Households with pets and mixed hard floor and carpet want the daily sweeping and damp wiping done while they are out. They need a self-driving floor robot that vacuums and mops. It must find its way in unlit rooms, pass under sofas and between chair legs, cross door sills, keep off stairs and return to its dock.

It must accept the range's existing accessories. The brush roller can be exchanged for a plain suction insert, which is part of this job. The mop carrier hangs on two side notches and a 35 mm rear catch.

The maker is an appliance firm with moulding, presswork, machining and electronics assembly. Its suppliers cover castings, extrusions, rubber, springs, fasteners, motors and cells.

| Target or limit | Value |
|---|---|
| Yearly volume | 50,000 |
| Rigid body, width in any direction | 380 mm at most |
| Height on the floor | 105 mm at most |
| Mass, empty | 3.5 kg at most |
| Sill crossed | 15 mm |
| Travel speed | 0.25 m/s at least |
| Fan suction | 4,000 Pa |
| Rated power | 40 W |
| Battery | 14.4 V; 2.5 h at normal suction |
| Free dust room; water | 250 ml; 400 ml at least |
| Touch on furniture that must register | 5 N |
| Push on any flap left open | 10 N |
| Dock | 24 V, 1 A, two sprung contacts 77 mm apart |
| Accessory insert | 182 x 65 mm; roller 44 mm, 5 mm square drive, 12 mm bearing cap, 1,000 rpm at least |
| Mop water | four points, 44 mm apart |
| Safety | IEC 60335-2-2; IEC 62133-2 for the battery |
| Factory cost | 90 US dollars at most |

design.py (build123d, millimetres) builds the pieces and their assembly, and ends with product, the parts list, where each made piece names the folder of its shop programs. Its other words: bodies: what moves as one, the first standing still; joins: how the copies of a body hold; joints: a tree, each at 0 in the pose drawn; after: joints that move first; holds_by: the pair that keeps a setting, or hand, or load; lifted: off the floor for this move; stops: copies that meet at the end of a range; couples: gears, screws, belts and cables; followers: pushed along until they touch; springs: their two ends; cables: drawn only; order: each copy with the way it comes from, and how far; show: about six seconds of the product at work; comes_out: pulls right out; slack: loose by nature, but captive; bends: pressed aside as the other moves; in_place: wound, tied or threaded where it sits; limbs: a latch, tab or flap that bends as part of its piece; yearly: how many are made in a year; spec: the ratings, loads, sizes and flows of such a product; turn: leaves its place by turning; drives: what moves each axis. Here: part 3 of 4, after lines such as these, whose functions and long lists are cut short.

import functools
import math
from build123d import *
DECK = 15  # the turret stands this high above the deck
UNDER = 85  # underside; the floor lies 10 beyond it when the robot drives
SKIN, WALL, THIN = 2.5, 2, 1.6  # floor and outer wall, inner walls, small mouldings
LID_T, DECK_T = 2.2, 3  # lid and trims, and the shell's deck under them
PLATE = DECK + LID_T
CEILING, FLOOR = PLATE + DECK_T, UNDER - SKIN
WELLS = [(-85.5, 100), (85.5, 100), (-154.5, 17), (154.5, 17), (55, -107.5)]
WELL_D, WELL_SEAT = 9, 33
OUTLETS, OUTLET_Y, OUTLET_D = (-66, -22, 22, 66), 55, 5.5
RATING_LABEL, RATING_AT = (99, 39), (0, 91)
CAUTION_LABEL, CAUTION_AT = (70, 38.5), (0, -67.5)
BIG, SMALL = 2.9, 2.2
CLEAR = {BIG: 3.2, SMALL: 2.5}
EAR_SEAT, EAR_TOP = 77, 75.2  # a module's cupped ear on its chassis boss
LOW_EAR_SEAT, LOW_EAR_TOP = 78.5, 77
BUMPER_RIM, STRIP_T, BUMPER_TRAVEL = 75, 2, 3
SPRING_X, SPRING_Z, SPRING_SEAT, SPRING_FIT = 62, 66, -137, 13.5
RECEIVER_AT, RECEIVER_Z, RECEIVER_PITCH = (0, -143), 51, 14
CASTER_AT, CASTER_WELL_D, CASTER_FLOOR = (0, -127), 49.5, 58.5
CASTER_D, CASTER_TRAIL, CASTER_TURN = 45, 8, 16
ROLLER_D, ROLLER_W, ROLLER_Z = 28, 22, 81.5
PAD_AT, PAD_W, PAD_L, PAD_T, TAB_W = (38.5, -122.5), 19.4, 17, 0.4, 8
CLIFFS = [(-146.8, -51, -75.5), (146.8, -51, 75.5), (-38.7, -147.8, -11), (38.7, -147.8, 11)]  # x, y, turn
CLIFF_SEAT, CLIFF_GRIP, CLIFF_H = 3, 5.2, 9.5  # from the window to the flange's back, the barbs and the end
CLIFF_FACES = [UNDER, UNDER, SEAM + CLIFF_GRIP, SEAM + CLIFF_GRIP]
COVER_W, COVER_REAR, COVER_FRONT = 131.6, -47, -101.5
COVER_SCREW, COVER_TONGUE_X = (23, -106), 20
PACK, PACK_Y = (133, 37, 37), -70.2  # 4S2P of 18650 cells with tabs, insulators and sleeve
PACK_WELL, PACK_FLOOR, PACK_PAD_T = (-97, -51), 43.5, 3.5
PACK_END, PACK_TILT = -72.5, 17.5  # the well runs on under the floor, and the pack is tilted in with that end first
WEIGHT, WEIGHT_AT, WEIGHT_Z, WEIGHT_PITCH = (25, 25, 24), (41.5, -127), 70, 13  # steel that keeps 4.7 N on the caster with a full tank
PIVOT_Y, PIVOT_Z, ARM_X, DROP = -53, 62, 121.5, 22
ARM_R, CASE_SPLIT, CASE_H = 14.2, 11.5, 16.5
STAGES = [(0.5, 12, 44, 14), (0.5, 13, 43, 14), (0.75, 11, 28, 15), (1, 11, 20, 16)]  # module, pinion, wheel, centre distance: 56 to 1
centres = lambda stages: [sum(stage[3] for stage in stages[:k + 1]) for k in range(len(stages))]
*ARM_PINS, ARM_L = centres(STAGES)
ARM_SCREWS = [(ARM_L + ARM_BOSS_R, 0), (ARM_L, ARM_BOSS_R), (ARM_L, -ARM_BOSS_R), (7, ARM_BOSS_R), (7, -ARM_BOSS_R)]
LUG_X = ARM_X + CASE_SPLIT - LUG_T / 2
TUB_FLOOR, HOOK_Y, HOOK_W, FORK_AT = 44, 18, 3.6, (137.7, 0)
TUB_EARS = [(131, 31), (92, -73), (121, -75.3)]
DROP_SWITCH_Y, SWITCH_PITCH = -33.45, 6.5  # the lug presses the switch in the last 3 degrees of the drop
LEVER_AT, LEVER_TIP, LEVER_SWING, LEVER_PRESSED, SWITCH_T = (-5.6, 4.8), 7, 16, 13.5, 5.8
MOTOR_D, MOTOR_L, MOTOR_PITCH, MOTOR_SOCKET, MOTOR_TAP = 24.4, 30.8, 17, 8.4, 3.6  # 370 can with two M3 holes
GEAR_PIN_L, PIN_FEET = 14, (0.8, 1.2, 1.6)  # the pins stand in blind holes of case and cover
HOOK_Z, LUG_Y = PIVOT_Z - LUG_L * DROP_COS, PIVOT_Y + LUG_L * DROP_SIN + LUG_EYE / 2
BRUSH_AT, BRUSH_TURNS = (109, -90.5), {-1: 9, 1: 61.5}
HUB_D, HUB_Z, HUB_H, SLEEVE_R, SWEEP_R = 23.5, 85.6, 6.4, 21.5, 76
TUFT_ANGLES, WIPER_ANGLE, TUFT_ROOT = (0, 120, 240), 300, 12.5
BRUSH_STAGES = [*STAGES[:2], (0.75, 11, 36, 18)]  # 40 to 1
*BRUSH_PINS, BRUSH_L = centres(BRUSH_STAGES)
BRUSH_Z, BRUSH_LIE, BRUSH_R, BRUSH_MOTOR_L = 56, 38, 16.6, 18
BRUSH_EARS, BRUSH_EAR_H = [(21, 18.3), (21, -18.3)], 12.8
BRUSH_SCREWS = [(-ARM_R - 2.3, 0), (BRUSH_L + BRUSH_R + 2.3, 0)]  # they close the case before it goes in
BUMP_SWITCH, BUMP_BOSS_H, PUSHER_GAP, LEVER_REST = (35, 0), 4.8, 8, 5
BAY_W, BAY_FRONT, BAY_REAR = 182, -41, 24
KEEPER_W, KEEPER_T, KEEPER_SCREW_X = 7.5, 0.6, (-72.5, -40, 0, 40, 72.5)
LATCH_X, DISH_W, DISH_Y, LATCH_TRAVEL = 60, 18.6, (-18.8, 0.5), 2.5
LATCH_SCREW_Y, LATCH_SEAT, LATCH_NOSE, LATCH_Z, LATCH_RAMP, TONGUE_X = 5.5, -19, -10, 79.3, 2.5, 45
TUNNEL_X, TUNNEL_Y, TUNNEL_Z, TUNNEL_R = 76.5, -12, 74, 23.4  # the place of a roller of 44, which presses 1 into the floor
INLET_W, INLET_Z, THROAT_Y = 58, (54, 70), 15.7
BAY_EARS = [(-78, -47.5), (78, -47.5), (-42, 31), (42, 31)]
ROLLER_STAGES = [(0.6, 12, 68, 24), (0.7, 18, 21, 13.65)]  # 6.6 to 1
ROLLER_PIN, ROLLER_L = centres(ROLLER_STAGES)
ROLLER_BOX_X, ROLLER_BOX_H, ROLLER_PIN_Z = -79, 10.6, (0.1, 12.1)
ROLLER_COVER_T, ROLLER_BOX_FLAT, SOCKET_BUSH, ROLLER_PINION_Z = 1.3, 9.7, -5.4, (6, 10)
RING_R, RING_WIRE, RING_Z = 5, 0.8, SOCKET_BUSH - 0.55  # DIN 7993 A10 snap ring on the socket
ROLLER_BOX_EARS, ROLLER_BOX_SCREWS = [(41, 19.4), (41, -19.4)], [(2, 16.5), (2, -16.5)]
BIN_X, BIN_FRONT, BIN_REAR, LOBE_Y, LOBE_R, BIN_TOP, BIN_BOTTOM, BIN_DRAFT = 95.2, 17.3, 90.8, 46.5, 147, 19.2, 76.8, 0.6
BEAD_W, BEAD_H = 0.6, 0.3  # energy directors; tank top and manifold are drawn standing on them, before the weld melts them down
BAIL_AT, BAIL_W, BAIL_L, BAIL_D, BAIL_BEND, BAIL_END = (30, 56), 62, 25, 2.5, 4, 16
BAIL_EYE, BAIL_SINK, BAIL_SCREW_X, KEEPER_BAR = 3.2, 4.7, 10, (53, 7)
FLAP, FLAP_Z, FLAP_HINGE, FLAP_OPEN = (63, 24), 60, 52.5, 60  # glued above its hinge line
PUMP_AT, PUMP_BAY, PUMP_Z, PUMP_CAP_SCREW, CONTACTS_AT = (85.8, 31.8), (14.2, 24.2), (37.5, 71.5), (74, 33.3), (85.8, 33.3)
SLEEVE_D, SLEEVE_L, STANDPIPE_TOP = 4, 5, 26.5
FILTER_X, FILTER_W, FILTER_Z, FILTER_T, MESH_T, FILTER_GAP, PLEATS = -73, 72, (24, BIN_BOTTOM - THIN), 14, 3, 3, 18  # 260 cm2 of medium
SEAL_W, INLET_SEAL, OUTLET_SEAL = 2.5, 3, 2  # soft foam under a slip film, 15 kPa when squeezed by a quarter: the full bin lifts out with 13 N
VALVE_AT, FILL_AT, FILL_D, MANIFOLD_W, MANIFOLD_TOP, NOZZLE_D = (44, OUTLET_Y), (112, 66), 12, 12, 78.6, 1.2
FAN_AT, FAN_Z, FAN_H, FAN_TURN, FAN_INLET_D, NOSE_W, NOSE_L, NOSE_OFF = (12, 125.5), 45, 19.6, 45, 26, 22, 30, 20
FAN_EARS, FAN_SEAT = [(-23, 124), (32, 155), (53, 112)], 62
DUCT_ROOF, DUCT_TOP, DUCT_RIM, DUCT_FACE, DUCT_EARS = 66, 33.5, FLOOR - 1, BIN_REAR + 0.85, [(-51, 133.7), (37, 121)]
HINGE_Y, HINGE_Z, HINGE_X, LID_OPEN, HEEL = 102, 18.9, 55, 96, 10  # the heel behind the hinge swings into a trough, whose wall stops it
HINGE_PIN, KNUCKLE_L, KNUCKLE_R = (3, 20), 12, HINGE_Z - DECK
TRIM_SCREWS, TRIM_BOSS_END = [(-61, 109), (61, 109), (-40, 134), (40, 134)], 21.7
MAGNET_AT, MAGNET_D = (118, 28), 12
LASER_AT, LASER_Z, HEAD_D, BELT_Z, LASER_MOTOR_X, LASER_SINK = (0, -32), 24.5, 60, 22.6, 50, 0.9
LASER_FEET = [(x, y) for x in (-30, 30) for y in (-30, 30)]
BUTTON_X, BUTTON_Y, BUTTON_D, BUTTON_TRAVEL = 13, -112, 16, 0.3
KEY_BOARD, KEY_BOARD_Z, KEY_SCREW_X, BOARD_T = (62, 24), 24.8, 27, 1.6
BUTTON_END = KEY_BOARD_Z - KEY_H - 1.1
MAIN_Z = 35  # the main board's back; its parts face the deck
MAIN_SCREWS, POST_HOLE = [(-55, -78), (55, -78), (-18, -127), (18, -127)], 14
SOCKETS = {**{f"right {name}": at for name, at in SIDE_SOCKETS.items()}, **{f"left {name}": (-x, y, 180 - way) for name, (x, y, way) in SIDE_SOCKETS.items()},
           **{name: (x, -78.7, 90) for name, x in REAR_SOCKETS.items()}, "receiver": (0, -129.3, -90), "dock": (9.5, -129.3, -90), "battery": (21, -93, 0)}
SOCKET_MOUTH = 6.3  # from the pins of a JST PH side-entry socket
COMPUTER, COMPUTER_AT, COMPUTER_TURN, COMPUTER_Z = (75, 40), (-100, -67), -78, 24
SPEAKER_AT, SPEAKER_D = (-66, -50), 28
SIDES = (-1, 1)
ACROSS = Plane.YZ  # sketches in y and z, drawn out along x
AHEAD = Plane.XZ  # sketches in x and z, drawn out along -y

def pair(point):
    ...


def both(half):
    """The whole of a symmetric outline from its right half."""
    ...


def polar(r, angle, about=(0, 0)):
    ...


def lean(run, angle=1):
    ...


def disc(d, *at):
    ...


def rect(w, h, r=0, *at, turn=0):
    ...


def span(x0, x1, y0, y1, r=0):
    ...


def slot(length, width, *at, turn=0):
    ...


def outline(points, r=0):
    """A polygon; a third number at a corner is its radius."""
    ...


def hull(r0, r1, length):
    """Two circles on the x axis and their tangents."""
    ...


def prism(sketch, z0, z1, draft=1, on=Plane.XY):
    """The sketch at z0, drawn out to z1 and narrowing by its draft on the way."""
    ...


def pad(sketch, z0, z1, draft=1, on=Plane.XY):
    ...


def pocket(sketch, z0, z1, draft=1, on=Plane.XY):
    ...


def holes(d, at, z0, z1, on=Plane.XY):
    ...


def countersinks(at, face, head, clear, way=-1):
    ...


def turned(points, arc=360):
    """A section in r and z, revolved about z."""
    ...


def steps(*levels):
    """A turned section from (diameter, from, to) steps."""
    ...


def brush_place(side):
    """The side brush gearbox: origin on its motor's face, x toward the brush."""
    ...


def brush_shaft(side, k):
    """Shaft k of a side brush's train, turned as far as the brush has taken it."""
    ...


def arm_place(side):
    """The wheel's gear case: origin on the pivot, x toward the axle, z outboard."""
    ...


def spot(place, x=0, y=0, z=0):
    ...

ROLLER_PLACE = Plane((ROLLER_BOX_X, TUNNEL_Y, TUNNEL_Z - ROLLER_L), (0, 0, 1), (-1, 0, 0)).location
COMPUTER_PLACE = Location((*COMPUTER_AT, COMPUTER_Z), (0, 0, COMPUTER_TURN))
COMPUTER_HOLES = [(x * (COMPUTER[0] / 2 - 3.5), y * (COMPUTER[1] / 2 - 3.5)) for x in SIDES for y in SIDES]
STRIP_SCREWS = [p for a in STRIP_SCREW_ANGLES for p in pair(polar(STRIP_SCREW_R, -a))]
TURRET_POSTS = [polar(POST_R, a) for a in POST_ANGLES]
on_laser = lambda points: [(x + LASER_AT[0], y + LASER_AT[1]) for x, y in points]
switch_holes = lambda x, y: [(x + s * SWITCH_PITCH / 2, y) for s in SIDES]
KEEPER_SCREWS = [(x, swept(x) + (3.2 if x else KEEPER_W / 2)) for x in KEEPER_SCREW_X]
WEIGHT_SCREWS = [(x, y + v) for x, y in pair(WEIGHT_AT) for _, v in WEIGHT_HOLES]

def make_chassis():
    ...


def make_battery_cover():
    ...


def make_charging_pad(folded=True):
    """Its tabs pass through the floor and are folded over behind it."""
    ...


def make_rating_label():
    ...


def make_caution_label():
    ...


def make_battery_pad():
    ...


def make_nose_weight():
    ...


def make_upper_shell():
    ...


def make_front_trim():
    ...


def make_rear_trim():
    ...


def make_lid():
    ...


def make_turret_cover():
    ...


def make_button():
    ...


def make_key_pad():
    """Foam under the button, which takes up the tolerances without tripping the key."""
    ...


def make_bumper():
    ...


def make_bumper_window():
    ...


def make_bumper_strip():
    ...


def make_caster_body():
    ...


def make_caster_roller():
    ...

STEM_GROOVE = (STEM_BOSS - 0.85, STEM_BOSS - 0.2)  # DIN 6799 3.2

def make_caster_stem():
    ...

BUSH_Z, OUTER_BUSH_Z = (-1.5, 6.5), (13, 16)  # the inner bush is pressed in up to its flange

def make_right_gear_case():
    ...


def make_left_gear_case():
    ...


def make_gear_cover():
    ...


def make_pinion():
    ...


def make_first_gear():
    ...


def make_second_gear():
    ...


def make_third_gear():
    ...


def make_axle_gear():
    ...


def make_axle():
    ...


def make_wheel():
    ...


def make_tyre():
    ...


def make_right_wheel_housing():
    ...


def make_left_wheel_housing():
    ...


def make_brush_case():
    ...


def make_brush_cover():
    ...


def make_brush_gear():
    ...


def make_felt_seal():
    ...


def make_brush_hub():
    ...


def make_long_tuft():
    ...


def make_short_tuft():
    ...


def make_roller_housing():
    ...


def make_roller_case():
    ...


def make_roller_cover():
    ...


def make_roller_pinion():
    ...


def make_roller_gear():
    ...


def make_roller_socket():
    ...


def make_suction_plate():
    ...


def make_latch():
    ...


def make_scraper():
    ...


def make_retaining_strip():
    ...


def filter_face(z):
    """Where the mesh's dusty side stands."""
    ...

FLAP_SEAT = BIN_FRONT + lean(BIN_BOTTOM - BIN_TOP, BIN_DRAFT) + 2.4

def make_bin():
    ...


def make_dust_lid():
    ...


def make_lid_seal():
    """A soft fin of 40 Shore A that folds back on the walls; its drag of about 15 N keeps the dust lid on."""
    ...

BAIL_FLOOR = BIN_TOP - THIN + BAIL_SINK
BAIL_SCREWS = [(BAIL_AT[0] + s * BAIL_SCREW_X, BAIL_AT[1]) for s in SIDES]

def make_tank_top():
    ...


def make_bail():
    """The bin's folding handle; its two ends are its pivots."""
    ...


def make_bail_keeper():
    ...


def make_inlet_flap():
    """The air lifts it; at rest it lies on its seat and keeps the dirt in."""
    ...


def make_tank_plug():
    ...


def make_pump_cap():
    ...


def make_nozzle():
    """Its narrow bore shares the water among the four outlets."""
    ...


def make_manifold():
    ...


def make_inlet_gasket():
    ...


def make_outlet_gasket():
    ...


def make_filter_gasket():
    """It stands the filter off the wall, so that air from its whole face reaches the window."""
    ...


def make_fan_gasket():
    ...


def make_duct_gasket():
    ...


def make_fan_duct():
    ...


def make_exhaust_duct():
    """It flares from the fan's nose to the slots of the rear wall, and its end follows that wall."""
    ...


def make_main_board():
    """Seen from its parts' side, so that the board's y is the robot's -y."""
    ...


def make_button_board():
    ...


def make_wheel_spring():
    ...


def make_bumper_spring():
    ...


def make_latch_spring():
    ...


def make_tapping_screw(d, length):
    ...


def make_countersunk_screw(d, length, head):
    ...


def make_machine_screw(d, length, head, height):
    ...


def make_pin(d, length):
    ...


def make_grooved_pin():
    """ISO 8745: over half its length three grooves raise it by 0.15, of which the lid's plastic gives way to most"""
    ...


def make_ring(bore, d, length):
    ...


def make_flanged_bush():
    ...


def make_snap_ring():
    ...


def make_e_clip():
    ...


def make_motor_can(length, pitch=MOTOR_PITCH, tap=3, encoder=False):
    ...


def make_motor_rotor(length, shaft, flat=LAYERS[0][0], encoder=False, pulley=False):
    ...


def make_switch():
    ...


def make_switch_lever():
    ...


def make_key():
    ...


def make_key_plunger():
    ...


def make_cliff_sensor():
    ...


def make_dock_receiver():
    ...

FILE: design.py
def make_battery():
    with BuildPart() as p:
        pad(rect(PACK[1], PACK[2], 9.2, (0, PACK[2] / 2)), -PACK[0] / 2, PACK[0] / 2, 0, ACROSS)
    return p.part


def make_laser_base():
    plate, screws = LASER_Z + WALL, [(LASER_MOTOR_X, s * MOTOR_PITCH / 2) for s in SIDES]
    with BuildPart() as p:
        pad(hull(33, 14, LASER_MOTOR_X) + [slot(16, 8.5, (x * 0.91, y * 0.91), turn=math.copysign(45, x * y)) for x, y in LASER_FEET], LASER_Z, plate, 0)
        pad(disc(64), plate, LASER_Z + 11.5, 2)
        pocket(disc(32), LASER_Z, LASER_Z + 9.5, 0)  # a 6804 bearing's seat
        pad(disc(32) - disc(20.1), LASER_Z, LASER_Z + 7, 0)
        pad(rect(14, 5, 0, (0, -28)), LASER_Z + 11.5, LASER_Z + 13, 0)
        holes(CLEAR[BIG], LASER_FEET, LASER_Z, plate)
        holes(12.4, [(LASER_MOTOR_X, 0)], LASER_Z, plate)
        holes(2.2, screws, LASER_Z, plate)
        pocket(slot(MOTOR_PITCH + 4.6, 4.6, (LASER_MOTOR_X, 0), turn=90), LASER_Z, LASER_Z + LASER_SINK, 0)  # the belt clears the screws' heads by 0.6
    return p.part


def make_laser_head():
    r = HEAD_D / 2
    with BuildPart() as p:
        add(turned([(0, 3.2), (r, 3.2, 2), (r, 18.5), (r - 2, 18.5), (r - 2, BELT_Z - 1.2), (r - 3, BELT_Z - 0.6), (r - 3, BELT_Z + 0.6), (r - 2, BELT_Z + 1.2), (r - 2, LASER_Z - 0.4),
                    (10, LASER_Z - 0.4), (10, LASER_Z + 7.2), (12, LASER_Z + 7.2), (12, LASER_Z + 9), (0, LASER_Z + 9)]))
        holes(6, [(-12, 10)], 21, r + 1, AHEAD)
        holes(8.5, [(11, 10)], 21, r + 1, AHEAD)
    return p.part


def make_laser_belt():
    with BuildPart() as p:
        pad(hull(HEAD_D / 2 - 1.8, 6.2, LASER_MOTOR_X) - hull(HEAD_D / 2 - 3, 5, LASER_MOTOR_X), BELT_Z - 0.6, BELT_Z + 0.6, 0)
    return p.part


FAN_PLACE = Location((*FAN_AT, FAN_Z), (0, 0, FAN_TURN))
EXHAUST = FAN_PLACE * Plane((NOSE_L - 4, -NOSE_OFF, FAN_H / 2), (0, 1, 0), (1, 0, 0)).location


def make_fan_housing():
    """A volute with its nose along x; the motor and its driver stand on the closed side."""
    lugs = [spot(FAN_PLACE.inverse(), *e)[:2] for e in FAN_EARS]
    volute = lambda t: (disc(57 - 2 * t, (-1, -2.5)) & span(-40, NOSE_L - 4 - t, -40, 40)) + span(-1, NOSE_L + 2 * t, -NOSE_OFF - NOSE_W / 2 + t + 0.01, -NOSE_OFF + NOSE_W / 2 - t)
    seat = FAN_SEAT - FAN_Z
    with BuildPart() as p:
        pad(volute(0) & span(-40, NOSE_L - 4, -40, 40), 0, FAN_H, 0)
        pad(rect(NOSE_W, FAN_H, 1, (-NOSE_OFF, FAN_H / 2)), NOSE_L - 4, NOSE_L, 0.5, ACROSS)
        pad(Sketch() + [slot(16, 9, (x * (1 - 3.5 / math.hypot(x, y)), y * (1 - 3.5 / math.hypot(x, y))), turn=math.degrees(math.atan2(y, x))) for x, y in lugs], seat - 3, seat - 1.5, 0)
        add(steps((30, -9, 0)))
        pad(rect(36, 36, 4), -9, -10.6, 0)
        pad(rect(10, 4.5, 0, (-4, 14)), -10.6, -15, 0)
        pocket(volute(1.4), 1.4, FAN_H - 1.4, 0)
        holes(FAN_INLET_D, [(0, 0)], FAN_H, FAN_H - 1.4)
        holes(3.06, [(0, 0)], -8, 1.4)
        holes(5, lugs, seat - 3, seat - 1.5)
    return p.part


def make_impeller():
    with BuildPart() as p:
        add(turned([(0, -7.8), (1.5, -7.8), (1.5, 2), (24, 2), (24, 3.2), (7, 3.2), (2.5, 10), (0, 10)]))
        add(turned([(24, 12), (24, 13), (13, FAN_H - 1.9), (13, FAN_H - 2.9)]))
        blade = outline([polar(11, 0), polar(17, -22), polar(23.6, -48), polar(23.8, -45), polar(17.6, -19), polar(11.6, 3)])
        add([Rot(0, 0, k * 40) * prism(blade, 3, FAN_H, 0)[0] & turned([(0, 2), (24, 2), (24, 12.5), (13, FAN_H - 2.4), (0, FAN_H - 2.4)]) for k in range(9)])
    return p.part


def make_grommet():
    with BuildPart() as p:
        add(steps((7, -4.4, -3), (5, -3, -1.5), (7, -1.5, 0)))
        holes(3, [(0, 0)], 0, -4.4)
    return p.part


def make_eyelet():
    """The screw tightens on it, and leaves the rubber soft."""
    with BuildPart() as p:
        add(steps((6.5, -4.7, -4.4), (3, -4.4, 0)))
        holes(2.4, [(0, 0)], 0, -4.7)
    return p.part


def make_filter(thickness, pleats):
    height = FILTER_Z[1] - FILTER_Z[0]
    with BuildPart() as p:
        pad(span(-FILTER_W / 2, FILTER_W / 2, -height, 0), 0, thickness, 0, AHEAD)
        pocket(span(-FILTER_W / 2 + 4, FILTER_W / 2 - 4, 4 - height, -4), 0, thickness, 0, AHEAD)
        folds = [(-1 - (thickness - 2.6) * (k % 2), -3.5 - (height - 7) * k / (2 * pleats)) for k in range(2 * pleats + 1)]
        pad(outline(folds + [(y - 0.8, z) for y, z in reversed(folds)]), 3.5 - FILTER_W / 2, FILTER_W / 2 - 3.5, 0, ACROSS)
    return p.part


def make_air_pump():
    with BuildPart() as p:
        pad(rect(12, 15.5, 4), 0, -19, 0)
        pad(rect(12.4, 19, 2), -19, -34, 0)
        pad(disc(2.2), -34, -37.5, 0)
    return p.part


def make_tank_contacts():
    with BuildPart() as p:
        pad(rect(5, 11), 0, -THIN, 0)
        pad(rect(8, 14), -THIN, -THIN - 1, 0)
    return p.part


def make_spring_contacts():
    with BuildPart() as p:
        pad(rect(5, 11), FLOOR, FLOOR - 4.5, 0)
        pad(disc(1.5, (0, -2.5), (0, 2.5)), FLOOR - 4.5, BIN_BOTTOM, 0)
    return p.part


def make_water_valve():
    with BuildPart() as p:
        add(steps((7.4, -THIN - 1.5, -THIN), (6.4, -THIN, 0), (10, 0, 0.8)))
        holes(3.2, [(0, 0)], 0.8, -2.3)
        countersinks([(0, 0)], 0.8, 4.6, 3.4)
        holes(2, [(0, 0)], -4, 1)
    return p.part


def make_check_valve():
    """It lets the pump's air into the tank, and no water back."""
    with BuildPart() as p:
        add(steps((6.4, -0.8, 4)))
        add(prism(outline(both([(3.2, -0.8), (0.5, -5), (0.5, -6)])), -3.2, 3.2, 0, AHEAD)[0] & prism(disc(6.4), 0, -6, 0)[0])
        holes(4.1, [(0, 0)], 0, 4)
    return p.part


def make_computer():
    with BuildPart() as p:
        extrude(rect(*COMPUTER, 2), BOARD_T)
        pad(rect(15, 15, 0, (-3, 0)) + rect(14, 18, 0, (24, -2)) + rect(12, 13, 0, (-21, -2)) + rect(8, 13, 0, (11, 0)), BOARD_T, BOARD_T + 1.8, 0)
        pad(rect(14, 5, 0, (-14, 16.5), (14, 16.5)), BOARD_T, BOARD_T + 4.5, 0)
        holes(CLEAR[SMALL], COMPUTER_HOLES, 0, BOARD_T)
    return p.part


def make_speaker():
    with BuildPart() as p:
        add(turned([(0, 1.5), (11, 1), (12.5, 0), (SPEAKER_D / 2, 0), (SPEAKER_D / 2, 2.5), (8, 3.5), (8, 5.5), (0, 5.5)]))
    return p.part


# Places
def along(point, way):
    """A part whose z points that way."""
    return Plane(point, z_dir=way).location


UP, DOWN = (0, 0, 1), (0, 0, -1)
headed = lambda points, z, way: [along((*q, z), way) for q in points]
facing_deck = lambda x, y, z: Location((x, y, z), (180, 0, 0))
ARMS, BRUSH_BOXES = [arm_place(s) for s in SIDES], [brush_place(s) for s in SIDES]
HUBS = [Location((s * BRUSH_AT[0], BRUSH_AT[1], HUB_Z), (0, 0, BRUSH_TURNS[s])) for s in SIDES]
CASTER = Location((*CASTER_AT, 0), (0, 0, CASTER_TURN))
CASTER_AXLE = CASTER * along((0, -CASTER_TRAIL, ROLLER_Z), (1, 0, 0))
LASER = Pos(*LASER_AT, 0)
LASER_MOTOR = LASER * facing_deck(LASER_MOTOR_X, 0, LASER_Z + WALL)
SWITCHES = [*(facing_deck(s * LUG_X, DROP_SWITCH_Y, TUB_FLOOR - WALL) for s in SIDES), BRUSH_BOXES[0] * Pos(*BUMP_SWITCH, -BUMP_BOSS_H - SWITCH_T), BRUSH_BOXES[1] * facing_deck(*BUMP_SWITCH, -BUMP_BOSS_H)]
SWITCH_SCREWS = [*(place * Pos(*q, SWITCH_T) for place in SWITCHES[:2] for q in switch_holes(0, 0)), *(box * facing_deck(*q, -BUMP_BOSS_H - SWITCH_T) for box in BRUSH_BOXES for q in switch_holes(*BUMP_SWITCH))]
LEVERS = [place * Pos(*LEVER_AT) * Rot(0, 0, -pressed) * Pos(*LEVER_AT).inverse() for place, pressed in zip(SWITCHES, (LEVER_PRESSED, LEVER_PRESSED, LEVER_REST, LEVER_REST))]
KEYS = [facing_deck(*q, KEY_BOARD_Z) for q in pair((BUTTON_X, BUTTON_Y))]
FILTER_PLACE = Location((FILTER_X, filter_face(FILTER_Z[1]) + FILTER_T + MESH_T, FILTER_Z[1]), (BIN_DRAFT, 0, 0))
INLET_GASKET = Location((0, THROAT_Y, FLOOR), (-BIN_DRAFT, 0, 0)) * Pos(0, INLET_SEAL, -FLOOR) * AHEAD.location
OUTLET_GASKET = Location((0, DUCT_FACE, DUCT_RIM), (BIN_DRAFT, 0, 0)) * Pos(0, 0, -DUCT_RIM) * AHEAD.location
INLET_FLAP = Location((0, FLAP_SEAT, BIN_BOTTOM - THIN), (-BIN_DRAFT, 0, 0)) * Pos(0, 0.5, FLAP_Z - BIN_BOTTOM + THIN) * AHEAD.location
ON_BEAD = Pos(0, 0, -BEAD_H)
BAIL_Z = BAIL_FLOOR - BEAD_H - BAIL_EYE / 2
BAIL = Location((*BAIL_AT, BAIL_Z), (math.degrees(math.asin((PLATE + BAIL_D / 2 - BAIL_Z) / BAIL_L)), 0, 0))
at_x = lambda places, x, z=0: [place * Pos(x, 0, z) for place in places]
motor_holes = lambda place, z: [place * Pos(0, s * MOTOR_PITCH / 2, z) for s in SIDES]

if __name__ == "__main__":
    copies = lambda part, places: [place * part for place in places]
    here = Location()
    tapping, sunk = make_tapping_screw, make_countersunk_screw
    assembly = Compound(children=[
        here * make_chassis(),  # Chassis-1
        here * make_upper_shell(),  # Upper shell-1
        here * make_front_trim(),  # Front trim-1
        here * make_rear_trim(),  # Rear trim-1
        *copies(tapping(SMALL, 6.5), headed(TRIM_SCREWS, TRIM_BOSS_END + THIN, UP)),  # Trim screw
        *copies(tapping(BIG, 9.5), headed(WELLS, WELL_SEAT, UP)),  # Shell screw
        Pos(*RATING_AT, UNDER) * make_rating_label(),  # Rating label-1
        Pos(*CAUTION_AT, UNDER) * make_caution_label(),  # Caution label-1
        here * make_battery_cover(),  # Battery cover-1
        *copies(sunk(BIG, 9.5, 5.6), headed(pair(COVER_SCREW), UNDER - 0.2, UP)),  # Cover screw
        Pos(PACK_END + 0.2 + PACK[0] / 2, PACK_Y, PACK_FLOOR) * make_battery(),  # Battery-1
        Pos(0, PACK_Y, UNDER - WALL - PACK_PAD_T) * make_battery_pad(),  # Battery pad-1
        *copies(make_nose_weight(), [facing_deck(*q, WEIGHT_Z) for q in pair(WEIGHT_AT)]),  # Nose weight
        *copies(tapping(BIG, 32), headed(WEIGHT_SCREWS, WEIGHT_Z - WEIGHT[2], DOWN)),  # Weight screw
        *copies(make_charging_pad(), [Pos(*q, UNDER) for q in pair(PAD_AT)]),  # Charging pad
        *copies(make_cliff_sensor(), [Location((x, y, z), (0, 0, turn)) for (x, y, turn), z in zip(CLIFFS, CLIFF_FACES)]),  # Cliff sensor
        here * make_bumper(),  # Bumper-1
        here * make_bumper_window(),  # Bumper window-1
        here * make_bumper_strip(),  # Bumper strip-1
        *copies(sunk(SMALL, 6.5, 4.2), headed(STRIP_SCREWS, BUMPER_RIM + STRIP_T - 0.1, UP)),  # Strip screw
        *copies(make_bumper_spring(), [along((x, SPRING_SEAT, SPRING_Z), (0, -1, 0)) for x, _ in pair((SPRING_X, 0))]),  # Bumper spring
        *copies(make_switch(), SWITCHES),  # Microswitch
        *copies(make_switch_lever(), LEVERS),  # Microswitch lever
        *copies(tapping(2, 10), SWITCH_SCREWS),  # Switch screw
        Pos(*RECEIVER_AT, RECEIVER_Z) * make_dock_receiver(),  # Dock receiver-1
        *copies(tapping(SMALL, 6.5), headed(pair((RECEIVER_PITCH / 2, RECEIVER_AT[1])), RECEIVER_Z - THIN, DOWN)),  # Receiver screw
        CASTER * make_caster_body(),  # Caster body-1
        CASTER * make_caster_stem(),  # Caster stem-1
        CASTER * Pos(0, 0, STEM_GROOVE[0] + 0.025) * make_e_clip(),  # Caster clip-1
        CASTER_AXLE * make_caster_roller(),  # Caster roller-1
        CASTER_AXLE * Pos(0, 0, -14) * make_pin(3, 28),  # Caster axle-1
        here * make_left_wheel_housing(),  # Left wheel housing-1
        here * make_right_wheel_housing(),  # Right wheel housing-1
        *copies(tapping(BIG, 8), headed([(s * x, y) for s in SIDES for x, y in TUB_EARS], EAR_TOP, DOWN)),  # Wheel housing screw
        ARMS[0] * make_left_gear_case(),  # Left gear case-1
        ARMS[1] * make_right_gear_case(),  # Right gear case-1
        *copies(make_gear_cover(), ARMS),  # Gear cover
        *copies(tapping(SMALL, 9.5), [arm * Pos(*q, CASE_H - 1.9) for arm in ARMS for q in ARM_SCREWS]),  # Gear case screw
        *copies(make_motor_can(MOTOR_L, encoder=True), ARMS),  # Wheel motor
        *copies(make_motor_rotor(MOTOR_L, 6, encoder=True), ARMS),  # Wheel motor rotor
        *copies(make_machine_screw(3, 5, 5.6, 2.4), [q for place in (*ARMS, *BRUSH_BOXES, ROLLER_PLACE) for q in motor_holes(place, WALL)]),  # Motor screw
        *copies(make_pin(2, GEAR_PIN_L), [place * Pos(x, 0, z) for places, pins in ((ARMS, ARM_PINS), (BRUSH_BOXES, BRUSH_PINS)) for place in places for x, z in zip(pins, PIN_FEET)]),  # Gear pin
        *copies(make_pinion(), ARMS + [brush_shaft(s, 0) for s in SIDES]),  # Pinion
        *copies(make_first_gear(), at_x(ARMS, ARM_PINS[0]) + [brush_shaft(s, 1) for s in SIDES]),  # First gear
        *copies(make_second_gear(), at_x(ARMS, ARM_PINS[1]) + [brush_shaft(s, 2) for s in SIDES]),  # Second gear
        *copies(make_third_gear(), at_x(ARMS, ARM_PINS[2])),  # Third gear
        *copies(make_axle_gear(), at_x(ARMS, ARM_L)),  # Axle gear
        *copies(make_flanged_bush(), at_x(ARMS, ARM_L)),  # Inner bush
        *copies(make_ring(4.05, 7, 3), at_x(ARMS, ARM_L, OUTER_BUSH_Z[0])),  # Outer bush
        *copies(make_axle(), at_x(ARMS, ARM_L)),  # Axle
        *copies(make_wheel(), at_x(ARMS, ARM_L)),  # Wheel
        *copies(make_tyre(), at_x(ARMS, ARM_L)),  # Tyre
        *copies(make_wheel_spring(), [along((s * LUG_X, HOOK_Y + HOOK_W, HOOK_Z), (0, -1, 0)) for s in SIDES]),  # Wheel spring
        *copies(make_brush_case(), BRUSH_BOXES),  # Brush case
        *copies(make_brush_cover(), BRUSH_BOXES),  # Brush cover
        *copies(tapping(SMALL, 9.5), [box * facing_deck(*q, CASE_SPLIT - 2.5) for box in BRUSH_BOXES for q in BRUSH_EARS]),  # Brush case screw
        *copies(tapping(SMALL, 6.5), [box * Pos(*q, BRUSH_EAR_H) for box in BRUSH_BOXES for q in BRUSH_SCREWS]),  # Brush cover screw
        *copies(make_motor_can(BRUSH_MOTOR_L), [box * Rot(0, 0, 180) for box in BRUSH_BOXES]),  # Brush motor
        *copies(make_motor_rotor(BRUSH_MOTOR_L, 6), [brush_shaft(s, 0) for s in SIDES]),  # Brush motor rotor
        *copies(make_brush_gear(), [hub * Pos(0, 0, BRUSH_Z - HUB_Z) for hub in HUBS]),  # Brush gear
        *copies(make_felt_seal(), at_x(HUBS, 0, -1)),  # Felt seal
        *copies(make_brush_hub(), HUBS),  # Brush hub
        *copies(make_long_tuft(), [hub * Rot(0, 0, a) for hub in HUBS for a in TUFT_ANGLES]),  # Long tuft
        *copies(make_short_tuft(), [hub * Rot(0, 0, WIPER_ANGLE) for hub in HUBS]),  # Short tuft
        here * make_roller_housing(),  # Roller housing-1
        *copies(tapping(SMALL, 6.5), headed(BAY_EARS, LOW_EAR_TOP, DOWN)),  # Roller housing screw
        ROLLER_PLACE * make_roller_case(),  # Roller case-1
        ROLLER_PLACE * make_roller_cover(),  # Roller cover-1
        *copies(tapping(SMALL, 9.5), [ROLLER_PLACE * Pos(*q, ROLLER_BOX_H + ROLLER_COVER_T) for q in ROLLER_BOX_SCREWS + ROLLER_BOX_EARS]),  # Roller case screw
        ROLLER_PLACE * make_motor_can(MOTOR_L),  # Roller motor-1
        ROLLER_PLACE * make_motor_rotor(MOTOR_L, ROLLER_PINION_Z[1], ROLLER_PINION_Z[0]),  # Roller motor rotor-1
        ROLLER_PLACE * make_roller_pinion(),  # Roller pinion-1
        ROLLER_PLACE * Pos(ROLLER_PIN, 0, ROLLER_PIN_Z[0]) * make_pin(2, 12),  # Roller gear pin-1
        ROLLER_PLACE * Pos(ROLLER_PIN, 0, 0) * make_roller_gear(),  # Roller gear-1
        ROLLER_PLACE * Pos(ROLLER_L, 0, 0) * make_roller_socket(),  # Roller socket-1
        ROLLER_PLACE * Pos(ROLLER_L, 0, RING_Z) * make_snap_ring(),  # Socket ring-1
        here * make_suction_plate(),  # Suction plate-1
        here * make_scraper(),  # Scraper-1
        Pos(0, 0, UNDER + 1) * make_retaining_strip(),  # Retaining strip-1
        *copies(tapping(SMALL, 6.5), headed(KEEPER_SCREWS, UNDER + 1 + KEEPER_T, UP)),  # Scraper screw
        *copies(make_latch(), [Pos(s * LATCH_X, 0, 0) for s in SIDES]),  # Latch
        *copies(make_latch_spring(), [along((s * LATCH_X, LATCH_SEAT, LATCH_Z + 1), (0, 1, 0)) for s in SIDES]),  # Latch spring
        *copies(make_ring(2.7, 6, 0.5), headed(pair((LATCH_X, LATCH_SCREW_Y)), LATCH_Z - 0.2, DOWN)),  # Latch washer
        *copies(tapping(SMALL, 5), headed(pair((LATCH_X, LATCH_SCREW_Y)), LATCH_Z - 0.7, DOWN)),  # Latch screw
        INLET_GASKET * make_inlet_gasket(),  # Inlet gasket-1
        here * make_bin(),  # Bin-1
        here * make_dust_lid(),  # Dust lid-1
        here * make_lid_seal(),  # Lid seal-1
        INLET_FLAP * make_inlet_flap(),  # Inlet flap-1
        ON_BEAD * make_tank_top(),  # Tank top-1
        ON_BEAD * Location((*FILL_AT, 0), (0, 0, 180)) * make_tank_plug(),  # Tank plug-1
        BAIL * make_bail(),  # Bail-1
        ON_BEAD * Pos(*BAIL_AT, BAIL_FLOOR) * make_bail_keeper(),  # Bail keeper-1
        *copies(sunk(SMALL, 9.5, 4.2), headed(BAIL_SCREWS, BAIL_FLOOR - BEAD_H - BAIL_SINK + 0.3, DOWN)),  # Bail screw
        FILTER_PLACE * Pos(0, FILTER_GAP, 0) * AHEAD.location * make_filter_gasket(),  # Filter gasket-1
        FILTER_PLACE * make_filter(FILTER_T, PLEATS),  # H11 filter-1
        FILTER_PLACE * Pos(0, -FILTER_T, 0) * make_filter(MESH_T, 1),  # Mesh filter-1
        Pos(*PUMP_AT, PUMP_Z[1]) * make_air_pump(),  # Air pump-1
        Pos(*PUMP_AT, PUMP_Z[0] - SLEEVE_L) * make_ring(2, SLEEVE_D, SLEEVE_L),  # Pump sleeve-1
        Pos(*PUMP_AT, STANDPIPE_TOP) * make_check_valve(),  # Check valve-1
        here * make_pump_cap(),  # Pump cap-1
        Pos(*PUMP_CAP_SCREW, BIN_BOTTOM - 0.1) * sunk(SMALL, 6.5, 4.2),  # Pump cap screw-1
        Pos(*CONTACTS_AT, BIN_BOTTOM) * make_tank_contacts(),  # Tank contacts-1
        Pos(*CONTACTS_AT, 0) * make_spring_contacts(),  # Spring contacts-1
        Pos(*VALVE_AT, BIN_BOTTOM) * make_water_valve(),  # Water valve-1
        ON_BEAD * make_manifold(),  # Manifold-1
        *copies(make_nozzle(), [Pos(x, OUTLET_Y, 0) for x in OUTLETS]),  # Nozzle
        here * make_fan_duct(),  # Fan duct-1
        *copies(tapping(BIG, 8), headed(DUCT_EARS, EAR_TOP, DOWN)),  # Duct screw
        OUTLET_GASKET * make_outlet_gasket(),  # Outlet gasket-1
        Pos(0, 0, FLOOR - 1.5) * make_duct_gasket(),  # Duct gasket-1
        Pos(*FAN_AT, DUCT_ROOF - 2) * make_fan_gasket(),  # Fan gasket-1
        FAN_PLACE * make_fan_housing(),  # Fan-1
        FAN_PLACE * make_impeller(),  # Impeller-1
        *copies(make_grommet(), [Pos(*q, FAN_SEAT) for q in FAN_EARS]),  # Fan grommet
        *copies(make_eyelet(), [Pos(*q, FAN_SEAT) for q in FAN_EARS]),  # Fan eyelet
        *copies(tapping(SMALL, 9.5), headed(FAN_EARS, FAN_SEAT - 4.7, DOWN)),  # Fan screw
        EXHAUST * make_exhaust_duct(),  # Exhaust duct-1
        LASER * make_laser_base(),  # Laser base-1
        LASER * make_laser_head(),  # Laser head-1
        LASER * make_laser_belt(),  # Laser belt-1
        LASER_MOTOR * make_motor_can(12.5, tap=2),  # Laser motor-1
        LASER_MOTOR * make_motor_rotor(12.5, 6, pulley=True),  # Laser motor rotor-1
        *copies(make_machine_screw(2, 4, 4, 1.6), motor_holes(LASER_MOTOR, WALL - LASER_SINK)),  # Laser motor screw
        *copies(tapping(BIG, 8), headed(on_laser(LASER_FEET), LASER_Z + WALL, UP)),  # Laser screw
        LASER * make_turret_cover(),  # Turret cover-1
        *copies(tapping(SMALL, 9.5), headed(on_laser(TURRET_POSTS), DECK + DECK_T, UP)),  # Turret screw
        here * make_lid(),  # Lid-1
        *copies(make_grooved_pin(), [along((s * (HINGE_X - HINGE_PIN[1] / 2), HINGE_Y, HINGE_Z), (s, 0, 0)) for s in SIDES]),  # Hinge pin
        *copies(make_ring(0, MAGNET_D, 1), [Pos(*q, PLATE + z) for z in (-1, 0) for q in pair(MAGNET_AT)]),  # Magnet
        *copies(make_button(), [Pos(*q, 0) for q in pair((BUTTON_X, BUTTON_Y))]),  # Button
        *copies(make_key_pad(), [Pos(*q, BUTTON_END) for q in pair((BUTTON_X, BUTTON_Y))]),  # Key pad
        *copies(make_key(), KEYS),  # Key switch
        *copies(make_key_plunger(), KEYS),  # Key plunger
        facing_deck(0, BUTTON_Y, KEY_BOARD_Z + BOARD_T) * make_button_board(),  # Button board-1
        *copies(tapping(SMALL, 6.5), headed(pair((KEY_SCREW_X, BUTTON_Y)), KEY_BOARD_Z + BOARD_T, UP)),  # Button board screw
        facing_deck(0, 0, MAIN_Z) * make_main_board(),  # Main board-1
        *copies(tapping(BIG, 8), headed(MAIN_SCREWS, MAIN_Z - BOARD_T, DOWN)),  # Main board screw
        COMPUTER_PLACE * make_computer(),  # Computing module-1
        *copies(tapping(SMALL, 6.5), [COMPUTER_PLACE * Pos(*q, BOARD_T) for q in COMPUTER_HOLES]),  # Computer screw
        Pos(*SPEAKER_AT, CEILING) * make_speaker(),  # Speaker-1
    ])


# The product
def made(name, material, finish, **more):
    return {name: {"folder": name.lower().replace(" ", "_"), "material": material, "finish": finish, **more}}


def bought(names, what, **more):
    return {name: {"bought": what, **more} for name in names.split(", ")}


def motor(name, what, grams, tap=3, pitch=0.5):
    taps = [{"male": False, "d": tap, "pitch": pitch, "from": [0, s * MOTOR_PITCH / 2, 0], "to": [0, s * MOTOR_PITCH / 2, -MOTOR_TAP]} for s in SIDES]
    return bought(name, what, material="steel", finish="zinc steel", grams=round(grams * 0.65), threads=taps) | bought(f"{name} rotor", what, material="steel", finish="copper", grams=round(grams * 0.35))


def sunk_screw(name, d, length):
    thread = {"male": True, "d": d, "pitch": -round(0.36 * d, 1), "from": [0, 0, -0.47 * d], "to": [0, 0, -length]}
    return bought(name, f"countersunk tapping screw ISO 7050 ST{d} x {length}", material="steel", finish="zinc steel", threads=[thread])


def nos(name, *numbers):
    return [f"{name}-{k}" for k in numbers]


def row(name, first, last):
    return nos(name, *range(first, last + 1))


def put(names, way=UP, travel=30, **more):
    return {"put": [names] if isinstance(names, str) else names, "from": list(way), "travel": travel, **more}


def first(name):
    return {"put": [name]}


def hinge(name, on, place, x=0, **more):
    return {"name": name, "type": "hinge", "on": on, "moves": name, "at": spot(place, x), "axis": way_of(place), **more}


def way_of(place, sign=1):
    return [round(sign * v, 5) for v in Plane(place).z_dir]


def train(unit, on, place, stages, gears):
    """Hinges and couples of a spur train, from the motor's rotor to the unit's output."""
    names, at = [f"{unit} motor", *(f"{unit} gear {k}" for k in range(1, len(stages))), unit], [0, *centres(stages)]
    joints = [hinge(name, on, place, x) for name, x in zip(names, at)]
    couples = [{"follows": names[k], "drive": names[k + 1], "ratio": -b / a, "between": gears[k:k + 2]} for k, (_, a, b, _) in enumerate(stages)]
    return joints, couples[::-1]

def loom(d, finishes, *corners, first="frame", body="frame"):
    """Wires side by side along straight runs, bent at each corner round a radius of over three diameters."""
    corners, count = [Vector(*q) for q in corners], len(finishes)
    spread = (count > 1) * 0.52 * d / math.sin(math.pi / max(count, 2))
    ways = [(b - a).normalized() for a, b in zip(corners, corners[1:])]
    points = [(corners[0], ways[0])]
    for corner, a, b in zip(corners[1:], ways, ways[1:]):
        radius, half = 3.6 * d + 1.6 * spread, a.get_angle(b) / 2
        reach, crown = lean(radius, half), corner + (b - a).normalized() * radius * (1 / math.cos(math.radians(half)) - 1)
        points += [(corner - a * reach, a), *[(crown, (a + b).normalized())] * (half > 20), (corner + b * reach, b)]
    points += [(corners[-1], ways[-1])]
    wires = [{"d": d, "finish": finish, "through": []} for finish in finishes]
    across = Plane(z_dir=ways[-1], origin=(0, 0, 0)).x_dir if abs(ways[-1].Z) > 0.9 else ways[-1].cross(Vector(UP))
    for k, (point, way) in reversed(list(enumerate(points))):
        across = (across - way * across.dot(way)).normalized()
        for n, wire in enumerate(wires):
            u, v = polar(spread, 360 * n / count)
            wire["through"].insert(0, [body if k else first, [round(c, 2) for c in point + across * u + way.cross(across) * v], [round(c, 3) for c in way]])
    return wires


def plug(name, run, aside=0):
    """The last run of a cable, into the mouth of a socket on the main board."""
    x, y, way = SOCKETS[name]
    return [(*polar(SOCKET_MOUTH + far, way, (x + aside, y)), MAIN_Z - BOARD_T - 2.4) for far in (run, 0)]


WHITE, BLACK, GREY = "#f4f3ef plastic", "#161616 plastic", "#8f9092 plastic"
BLOWER = "brushless blower motor 14.4 V 28 W, 4000 Pa, with fan, volute and driver"
NAMES = {-1: "left", 1: "right"}
bodies, joints, couples, followers, joins, stops, springs, drives, order, bends = {"frame": ["Chassis-1"]}, [], [], [], [], [], [], [], [], []

for k, side in enumerate(SIDES, 1):
    name, arm, box, out, inward = NAMES[side], ARMS[k - 1], BRUSH_BOXES[k - 1], (side, 0, 0), (-side, 0, 0)
    case, housing, wheel, brush = f"{name.title()} gear case-1", f"{name.title()} wheel housing-1", f"{name} wheel", f"{name} brush"
    one, other = lambda piece: f"{piece}-{k}", lambda piece: f"{piece}-{k + 2}"
    pins, screws, motor_screws = row("Gear pin", 3 * k - 2, 3 * k), row("Gear case screw", 5 * k - 4, 5 * k), row("Motor screw", 2 * k - 1, 2 * k)
    gears = [one(piece) for piece in ("Pinion", "First gear", "Second gear", "Third gear", "Axle gear")]

    # Wheel module
    bodies |= {f"{name} arm": [case, one("Gear cover"), one("Wheel motor"), one("Inner bush"), one("Outer bush"), *pins, *screws, *motor_screws],
               f"{wheel} motor": [one("Wheel motor rotor"), gears[0]], **{f"{wheel} gear {n}": [gears[n]] for n in (1, 2, 3)}, wheel: [one("Wheel"), one("Tyre"), one("Axle"), gears[4]]}
    shafts, meshes = train(wheel, f"{name} arm", arm, STAGES, gears)
    joints += [hinge(f"{name} arm", "frame", arm, range=[0, DROP]) | {"axis": [-1, 0, 0]}, *shafts]
    couples += meshes
    stops += [{"joint": f"{name} arm", "at": end, "between": [case, housing]} for end in (0, DROP)]
    springs += [{"copy": one("Wheel spring"), "from": ["frame", [side * LUG_X, HOOK_Y + HOOK_W, HOOK_Z]], "to": [f"{name} arm", [side * LUG_X, LUG_Y, HOOK_Z]]}]
    for lever, copy, place, pusher, pressed in ((f"{name} drop lever", one("Microswitch lever"), SWITCHES[k - 1], case, LEVER_PRESSED), (f"{name} bumper lever", other("Microswitch lever"), SWITCHES[k + 1], "Bumper-1", LEVER_REST)):
        bodies[lever] = [copy]
        joints += [hinge(lever, "frame", place * Location((*LEVER_AT, SWITCH_T / 2), (180, 0, 0)), range=[-pressed, LEVER_SWING - pressed])]
        followers += [{"joint": lever, "between": [copy, pusher], "toward": -1}]
    joins += [*([pin, case, "press"] for pin in pins), [one("Inner bush"), case, "press"], [one("Outer bush"), one("Gear cover"), "press"], [gears[0], one("Wheel motor rotor"), "press"],
              [one("Axle"), gears[4], "press"], [one("Axle"), one("Wheel"), "press"], [one("Tyre"), one("Wheel"), "overmould"]]
    drives += [{"joint": wheel, "by": [one("Wheel motor"), one("Wheel motor rotor")], "rated": 0.17, "peak": 0.5, "speed": 520}]
    order += [{"group": f"{name} tyre", "steps": [first(one("Wheel")), put(one("Tyre"), out), put(one("Axle"), inward, 40)]},
              {"group": f"{name} cover", "steps": [first(one("Gear cover")), put(one("Outer bush"), inward, 8)]},
              {"group": f"{name} arm", "steps": [first(case), put(one("Inner bush"), inward), put(pins, out), put([one("Wheel motor"), one("Wheel motor rotor")], inward), put(motor_screws, out),
                                                 *(put(gear, out) for gear in gears), put(f"@{name} tyre", inward, 40), put(f"@{name} cover", out), put(screws, out)]},
              {"group": f"{name} drop switch", "steps": [{"put": [one("Microswitch"), one("Microswitch lever")]}]},
              {"group": f"{name} module", "steps": [first(housing), put(f"@{name} arm", UP, 70, turn={"at": spot(arm), "axis": [-1, 0, 0], "angle": DROP - 2}),
                                                    {"put": [f"@{name} drop switch"], "path": [[0, 6, 0], [0, 0, -30]]}, put(row("Switch screw", 2 * k - 1, 2 * k), DOWN), put(one("Wheel spring"), DOWN)]}]

    # Side brush
    pins, tufts = row("Gear pin", 2 * k + 5, 2 * k + 6), [*row("Long tuft", 3 * k - 2, 3 * k), one("Short tuft")]
    gears = [other("Pinion"), other("First gear"), other("Second gear"), one("Brush gear")]
    bodies |= {f"{brush} motor": [one("Brush motor rotor"), gears[0]], **{f"{brush} gear {n}": [gears[n]] for n in (1, 2)}, brush: [gears[3], one("Brush hub"), *tufts]}
    shafts, meshes = train(brush, "frame", box, BRUSH_STAGES, gears)
    joints += shafts
    couples += meshes
    bends += [[tuft, "Scraper-1"] for tuft in tufts[:3]]  # they bend on the floor too, and on the tyre while it hangs out
    joins += [*([pin, one("Brush case"), "press"] for pin in pins), [gears[0], one("Brush motor rotor"), "press"], [one("Brush hub"), gears[3], "snap"], [one("Felt seal"), one("Brush cover"), "glue"],
              *([tuft, one("Brush hub"), "overmould"] for tuft in tufts)]
    drives += [{"joint": brush, "by": [one("Brush motor"), one("Brush motor rotor")], "rated": 0.04, "peak": 0.16, "speed": 900}]
    order += [{"group": f"{brush} drive", "steps": [first(one("Brush case")), put(pins), put([one("Brush motor"), one("Brush motor rotor")], DOWN), put(row("Motor screw", 2 * k + 3, 2 * k + 4)),
                                                    *(put(gear) for gear in gears), put(one("Brush cover")), put(row("Brush cover screw", 2 * k - 1, 2 * k)), put(one("Felt seal"))]},
              {"group": brush, "steps": [first(one("Brush hub")), *(put(tuft, (*polar(1, BRUSH_TURNS[side] + a), 0), 15) for tuft, a in zip(tufts, (*TUFT_ANGLES, WIPER_ANGLE)))]}]

    # Latches, buttons and the bumper's springs
    x = side * LATCH_X
    bodies |= {f"{name} latch": [one("Latch")], f"{name} button": [one("Button"), one("Key pad"), one("Key plunger")]}
    joints += [{"name": f"{name} latch", "type": "slide", "on": "frame", "moves": f"{name} latch", "at": [x, LATCH_SCREW_Y, LATCH_Z + 1], "axis": [0, -1, 0], "range": [0, LATCH_TRAVEL]},
               {"name": f"{name} button", "type": "slide", "on": "frame", "moves": f"{name} button", "at": [side * BUTTON_X, BUTTON_Y, CEILING], "axis": UP, "range": [0, BUTTON_TRAVEL]}]
    stops += [*({"joint": f"{name} latch", "at": end, "between": [one("Latch"), "Suction plate-1"]} for end in (0, LATCH_TRAVEL)),
              {"joint": f"{name} button", "at": 0, "between": [one("Button"), "Upper shell-1"]}, {"joint": f"{name} button", "at": BUTTON_TRAVEL, "between": [one("Key plunger"), one("Key switch")]}]
    springs += [{"copy": one("Latch spring"), "from": ["frame", [x, LATCH_SEAT, LATCH_Z + 1]], "to": [f"{name} latch", [x, LATCH_NOSE, LATCH_Z + 1]]},
                {"copy": one("Bumper spring"), "from": ["frame", [side * SPRING_X, SPRING_SEAT, SPRING_Z]], "to": ["bumper", [side * SPRING_X, SPRING_SEAT - SPRING_FIT, SPRING_Z]]}]
    joins += [[one("Key pad"), one("Button"), "glue"], [one("Key switch"), "Button board-1", "solder"], [one("Hinge pin"), "Lid-1", "press"], [one("Magnet"), "Lid-1", "glue"], [other("Magnet"), "Upper shell-1", "glue"]]

roller_gears = ["Roller pinion-1", "Roller gear-1", "Roller socket-1"]
roller_shafts, roller_meshes = train("roller", "frame", ROLLER_PLACE, ROLLER_STAGES, roller_gears)
FORWARD, BACK, LEFT, RIGHT = (0, -1, 0), (0, 1, 0), (-1, 0, 0), (1, 0, 0)
PORT_HINGE, COVER_HINGE = (0, BAY_FRONT, UNDER), (0, COVER_REAR, UNDER)

# Rails: battery 14.4 V (12 to 16.8), 3.5 A at most behind a 5 A fuse and a power latch; 5 V 3 A from a TPS5430; 3.3 V 0.8 A from an AMS1117
# Charger: a CN3704 that runs from the dock's 24 V alone, ahead of the latch: 1 A to 16.8 V, a trickle for a flat pack, stopped by the pack's thermistor
# On and off: the start key or the dock sets the latch; the controller drops it after a long press, or when idle off the dock. Off, the pack gives under 0.1 mA
# Wheel motors: a DRV8870 bridge each on 14.4 V, limited to 0.62 A, which is 0.5 N m at the wheel; their shunts and Hall encoders go to the controller; one six-core cable a wheel
# Side brush and roller motors on 14.4 V: a low-side AO3400A with a diode, a shunt that the controller reads and a resettable fuse each; two cores each, crossed on the left brush
# Laser motor and air pump: a low-side AO3400A with a diode each, on the scanner's switched 5 V; two cores each, the pump's through the spring contacts
# Fan: its own driver on 14.4 V, 2 A, with speed input and tacho; four cores
# Laser scanner and computing module: a switched 5 V each and a serial line; three and four cores. The speaker hangs on the module's amplifier; two cores
# Cliff sensors (three cores each) and dock receiver (four): 3.3 V, to the controller's inputs. Drop and bumper switches (two cores each) and both keys (four) pull inputs low
# There is no stop button: either key, a jammed motor, the watchdog or being lifted turns all drivers off. Lifted means dropped wheels that run unloaded for 0.5 s, so a sill doesn't count
# The 5 V loads (scanner, laser motor, pump, computing module) have JST ZH plugs and the side brushes three-way PicoBlades, both for 1 A, so that none fits a socket of another rail
# The dock lead has a two-way JST XH plug, which enters none of the other leads' sockets; the battery's socket opens into the pack's well, out of its reach
# The four leads to the upper shell lie in loops, so that it can stand beside the chassis while they are plugged in
CORES = [f"{colour} rubber" for colour in ("#b3261e", "black", "#e0c22a", "#e8e8e4", "#2f5fb0", "#2e8b45")]
TWO, THREE, FOUR = CORES[:2], CORES[:3], CORES[:4]
POWER, SIGNAL = 1.2, 0.9  # AWG 24 and AWG 28
(battery_x, battery_y, _), battery_face = SOCKETS["battery"], PACK_Y - PACK[1] / 2
cables = [
    *(wire for k, finish in enumerate((0, 0, 2, 1, 1), -2) for wire in
      loom(1.6, [CORES[finish]], (-66, battery_face - 0.8, 69.5 + 1.7 * k), (-46, battery_y, 69.5 + 1.7 * k), (battery_x + 2.5 * k, battery_y, 69.5 + 1.7 * k), (battery_x + 2.5 * k, battery_y, MAIN_Z + 7.1))),
    *loom(POWER, CORES[:1], (PAD_AT[0] + 8.5, PAD_AT[1], FLOOR - PAD_T), (PAD_AT[0] + 8.5, PAD_AT[1], 75), (43, -110, 74), (38, -109, 40), (11, -114, 40), (SOCKETS["dock"][0] + 1.25, -146, 41), *plug("dock", 10, 1.25)),
    *loom(POWER, CORES[1:2], (-PAD_AT[0] - 8.5, PAD_AT[1], FLOOR - PAD_T), (-PAD_AT[0] - 8.5, PAD_AT[1], 75), (-43, -110, 74), (-38, -109, 40), (-3, -114, 40), (SOCKETS["dock"][0] - 1.25, -146, 41), *plug("dock", 10, -1.25)),
    *loom(SIGNAL, FOUR, (0, RECEIVER_AT[1] - 9, RECEIVER_Z - 8), *plug("receiver", 16.4)),
    *loom(POWER, TWO, spot(ROLLER_PLACE, -MOTOR_SOCKET, 0, -MOTOR_L - 2), (-37, TUNNEL_Y, 28), (-42, -42, 35), (-45, -55, 35), *plug("roller", 7)),
    *loom(SIGNAL, FOUR, spot(COMPUTER_PLACE, 14, 19, 4), (-73.5, -73, 25.5), (-62, -66, 30), (-52, -43, 38.5), (-36, -36, 44), (-38, 4, 44), (-24, 4, 44), (-26, -42, 43), (-34.5, -52, 37), *plug("computer", 11)),
    *loom(SIGNAL, TWO, spot(COMPUTER_PLACE, -14, 19, 4), (SPEAKER_AT[0] - 7.8, SPEAKER_AT[1] + 1.5, CEILING + 5.2)),
    *loom(0.7, FOUR, (0, BUTTON_Y + KEY_BOARD[1] / 2 - 0.4, KEY_BOARD_Z - 1.5), (0, -96, KEY_BOARD_Z - 1.5), (-6, -91, 26), (-11, -80, 23), (-11, -68, 23), (-11, -68, 39), (-7, -44, 39), (-6, 4, 44), (-18, 4, 44),
          (-19, -44, 39.5), (SOCKETS["keys"][0] - 1, -62, 39), *plug("keys", 7, -1)),
    *loom(SIGNAL, THREE, (7, LASER_AT[1] - 28, LASER_Z + 12.8), (14, LASER_AT[1] - 28, LASER_Z + 13.5), (12, -42, 39.5), (6, 5, 44), (21, 5, 44), (24, -42, 39.5), (30, -55, 38.5), *plug("laser", 8)),
    *loom(SIGNAL, TWO, spot(LASER_MOTOR, -MOTOR_SOCKET, 3, -13.6), (LASER_MOTOR_X - MOTOR_SOCKET, -44, 42), (66, -44, 45), (70, 5, 44), (30, 5, 44), (32, -42, 41), (SOCKETS["laser motor"][0], -52, 37), *plug("laser motor", 11)),
    *loom(SIGNAL, TWO, (CONTACTS_AT[0] + 1.5, CONTACTS_AT[1] - 5.5, FLOOR - 4), (CONTACTS_AT[0] + 1.5, -8, FLOOR - 4), (CONTACTS_AT[0] + 1.5, -20, 42), (70, -48, 36), *plug("pump", 12)),
    *loom(POWER, FOUR, spot(FAN_PLACE, 1, 14, -13), spot(FAN_PLACE, 14, 14, -13), (40, 147, 29), *((*polar(157, a), 28) for a in (52, 40, 28, 17.5)), (FORK_AT[0], 22, 39.5), (FORK_AT[0], -7, 39.5), (141, -18, 34.5), (141, -60, 34.5), (132, -69, 34.5), (100, -68, 31), (85, -55, 31), *plug("fan", 17)),
    *(wire for s, finish in zip(SIDES, TWO) for wire in loom(SIGNAL, [finish], *((CONTACTS_AT[0], CONTACTS_AT[1] + s * 2.5, z) for z in (BIN_BOTTOM - THIN - 1, PUMP_Z[1])), first="bin", body="bin")),
]
for side, name in NAMES.items():
    arm, box = arm_place(side), brush_place(side)
    (side_x, side_y, _), (front_x, front_y, turn) = CLIFFS[1], CLIFFS[3]
    sided = lambda *corners: [(side * x, y, z) for x, y, z in corners]
    outlet, switch = polar(-10, turn, (front_x, front_y)), SWITCHES[2 + (side > 0)]
    cables += [
        *loom(1, CORES, spot(arm, -MOTOR_SOCKET - 2.2, 0, -MOTOR_L - 5.5), spot(arm, -MOTOR_SOCKET - 14, 0, -MOTOR_L - 5.5), *sided((85, -81, 46)), *plug(f"{name} wheel", 12), first=f"{name} arm"),
        *loom(SIGNAL, TWO, *sided(*((x, y, TUB_FLOOR - 4.9) for x, y in ((LUG_X, DROP_SWITCH_Y + 4.7), (LUG_X, -23), (142, -23), (142, -62), (126, -80)))), *plug(f"{name} drop", 24)),
        *loom(SIGNAL, THREE, *sided((side_x, side_y, CLIFF_FACES[1] - CLIFF_H), (side_x, side_y, 28), (127, -87, 31)), *plug(f"{name} side cliff", 20)),
        *loom(SIGNAL, TWO, spot(box, MOTOR_SOCKET, 0, -BRUSH_MOTOR_L - 2), spot(box, MOTOR_SOCKET, 0, -BRUSH_MOTOR_L - 10), *sided((84, -125, 29)), *plug(f"{name} brush", 12)),
        *loom(SIGNAL, THREE, *sided((*outlet, CLIFF_FACES[3] - CLIFF_H)), *plug(f"{name} front cliff", 15.3)),
        *loom(SIGNAL, TWO, spot(switch, 0, -4.7, SWITCH_T / 2), spot(switch, 0, -10, SWITCH_T / 2), *sided((86, -95, 46), (92, -122, 42), (74, -136, 38), (46, -146, 36)), *plug(f"{name} bumper", 9)),
    ]

product = {
    "name": "Robot vacuum and mop",
    "yearly": 50000,
    "pieces": {
        **made("Chassis", "ABS", WHITE), **made("Upper shell", "PC-ABS", WHITE), **made("Turret cover", "ABS", WHITE), **made("Button", "ABS", GREY),
        **made("Front trim", "PC-ABS", WHITE), **made("Rear trim", "PC-ABS", WHITE), **made("Lid", "PC-ABS", WHITE),
        **made("Battery cover", "ABS", WHITE), **made("Battery pad", "foam", "black foam"), **made("Nose weight", "mild steel S235", "zinc steel"),
        **made("Rating label", "PET", "#333335 plastic"), **made("Caution label", "PET", "#8d8888 plastic"),
        **made("Charging pad", "brass C260", "nickel", set=True),
        **made("Bumper", "PC-ABS", WHITE), **made("Bumper window", "PC", BLACK), **made("Bumper strip", "ABS", WHITE), **made("Bumper spring", "stainless steel 304", "stainless steel"),
        **made("Caster body", "acetal (POM)", BLACK), **made("Caster roller", "PA6", BLACK), **made("Caster stem", "cold-heading steel C10C", "zinc steel"),
        **made("Left wheel housing", "PC-ABS", BLACK), **made("Right wheel housing", "PC-ABS", BLACK),
        **made("Left gear case", "acetal (POM)", BLACK), **made("Right gear case", "acetal (POM)", BLACK), **made("Gear cover", "acetal (POM)", BLACK),
        **made("Pinion", "acetal (POM)", WHITE), **made("First gear", "PA6", WHITE), **made("Second gear", "acetal (POM)", WHITE), **made("Third gear", "PA6", WHITE), **made("Axle gear", "acetal (POM)", WHITE),
        **made("Axle", "cold-heading steel C10C", "zinc steel"), **made("Wheel", "ABS", BLACK), **made("Tyre", "TPU", "#242424 rubber"), **made("Wheel spring", "spring steel", "steel"),
        **made("Brush case", "acetal (POM)", GREY), **made("Brush cover", "PBT-GF30", GREY), **made("Brush gear", "PA6", WHITE), **made("Felt seal", "felt", "grey felt"), **made("Brush hub", "TPU", "#9c9d9f plastic"),
        **made("Roller housing", "ABS", BLACK), **made("Roller case", "PA6", BLACK), **made("Roller cover", "acetal (POM)", BLACK),
        **made("Roller pinion", "acetal (POM)", WHITE), **made("Roller gear", "PA6", WHITE), **made("Roller socket", "acetal (POM)", WHITE),
        **made("Suction plate", "ABS", GREY), **made("Latch", "acetal (POM)", GREY), **made("Latch spring", "stainless steel 304", "stainless steel"),
        **made("Scraper", "TPE", "#1a1a1a rubber"), **made("Retaining strip", "stainless steel 304", "stainless steel"),
        **made("Bin", "ABS", "clear"), **made("Dust lid", "ABS", "clear"), **made("Tank top", "ABS", "clear"), **made("Tank plug", "silicone", "#3a7bd5 rubber"), **made("Manifold", "ABS", BLACK),
        **made("Lid seal", "rubber EPDM", "black rubber"), **made("Pump cap", "ABS", GREY), **made("Nozzle", "silicone", "black rubber"), **made("Duct gasket", "foam", "black foam"), **made("Key pad", "foam", "black foam"),
        **made("Bail", "stainless steel 304", "stainless steel"), **made("Bail keeper", "ABS", GREY), **made("Inlet flap", "rubber", "black rubber"),
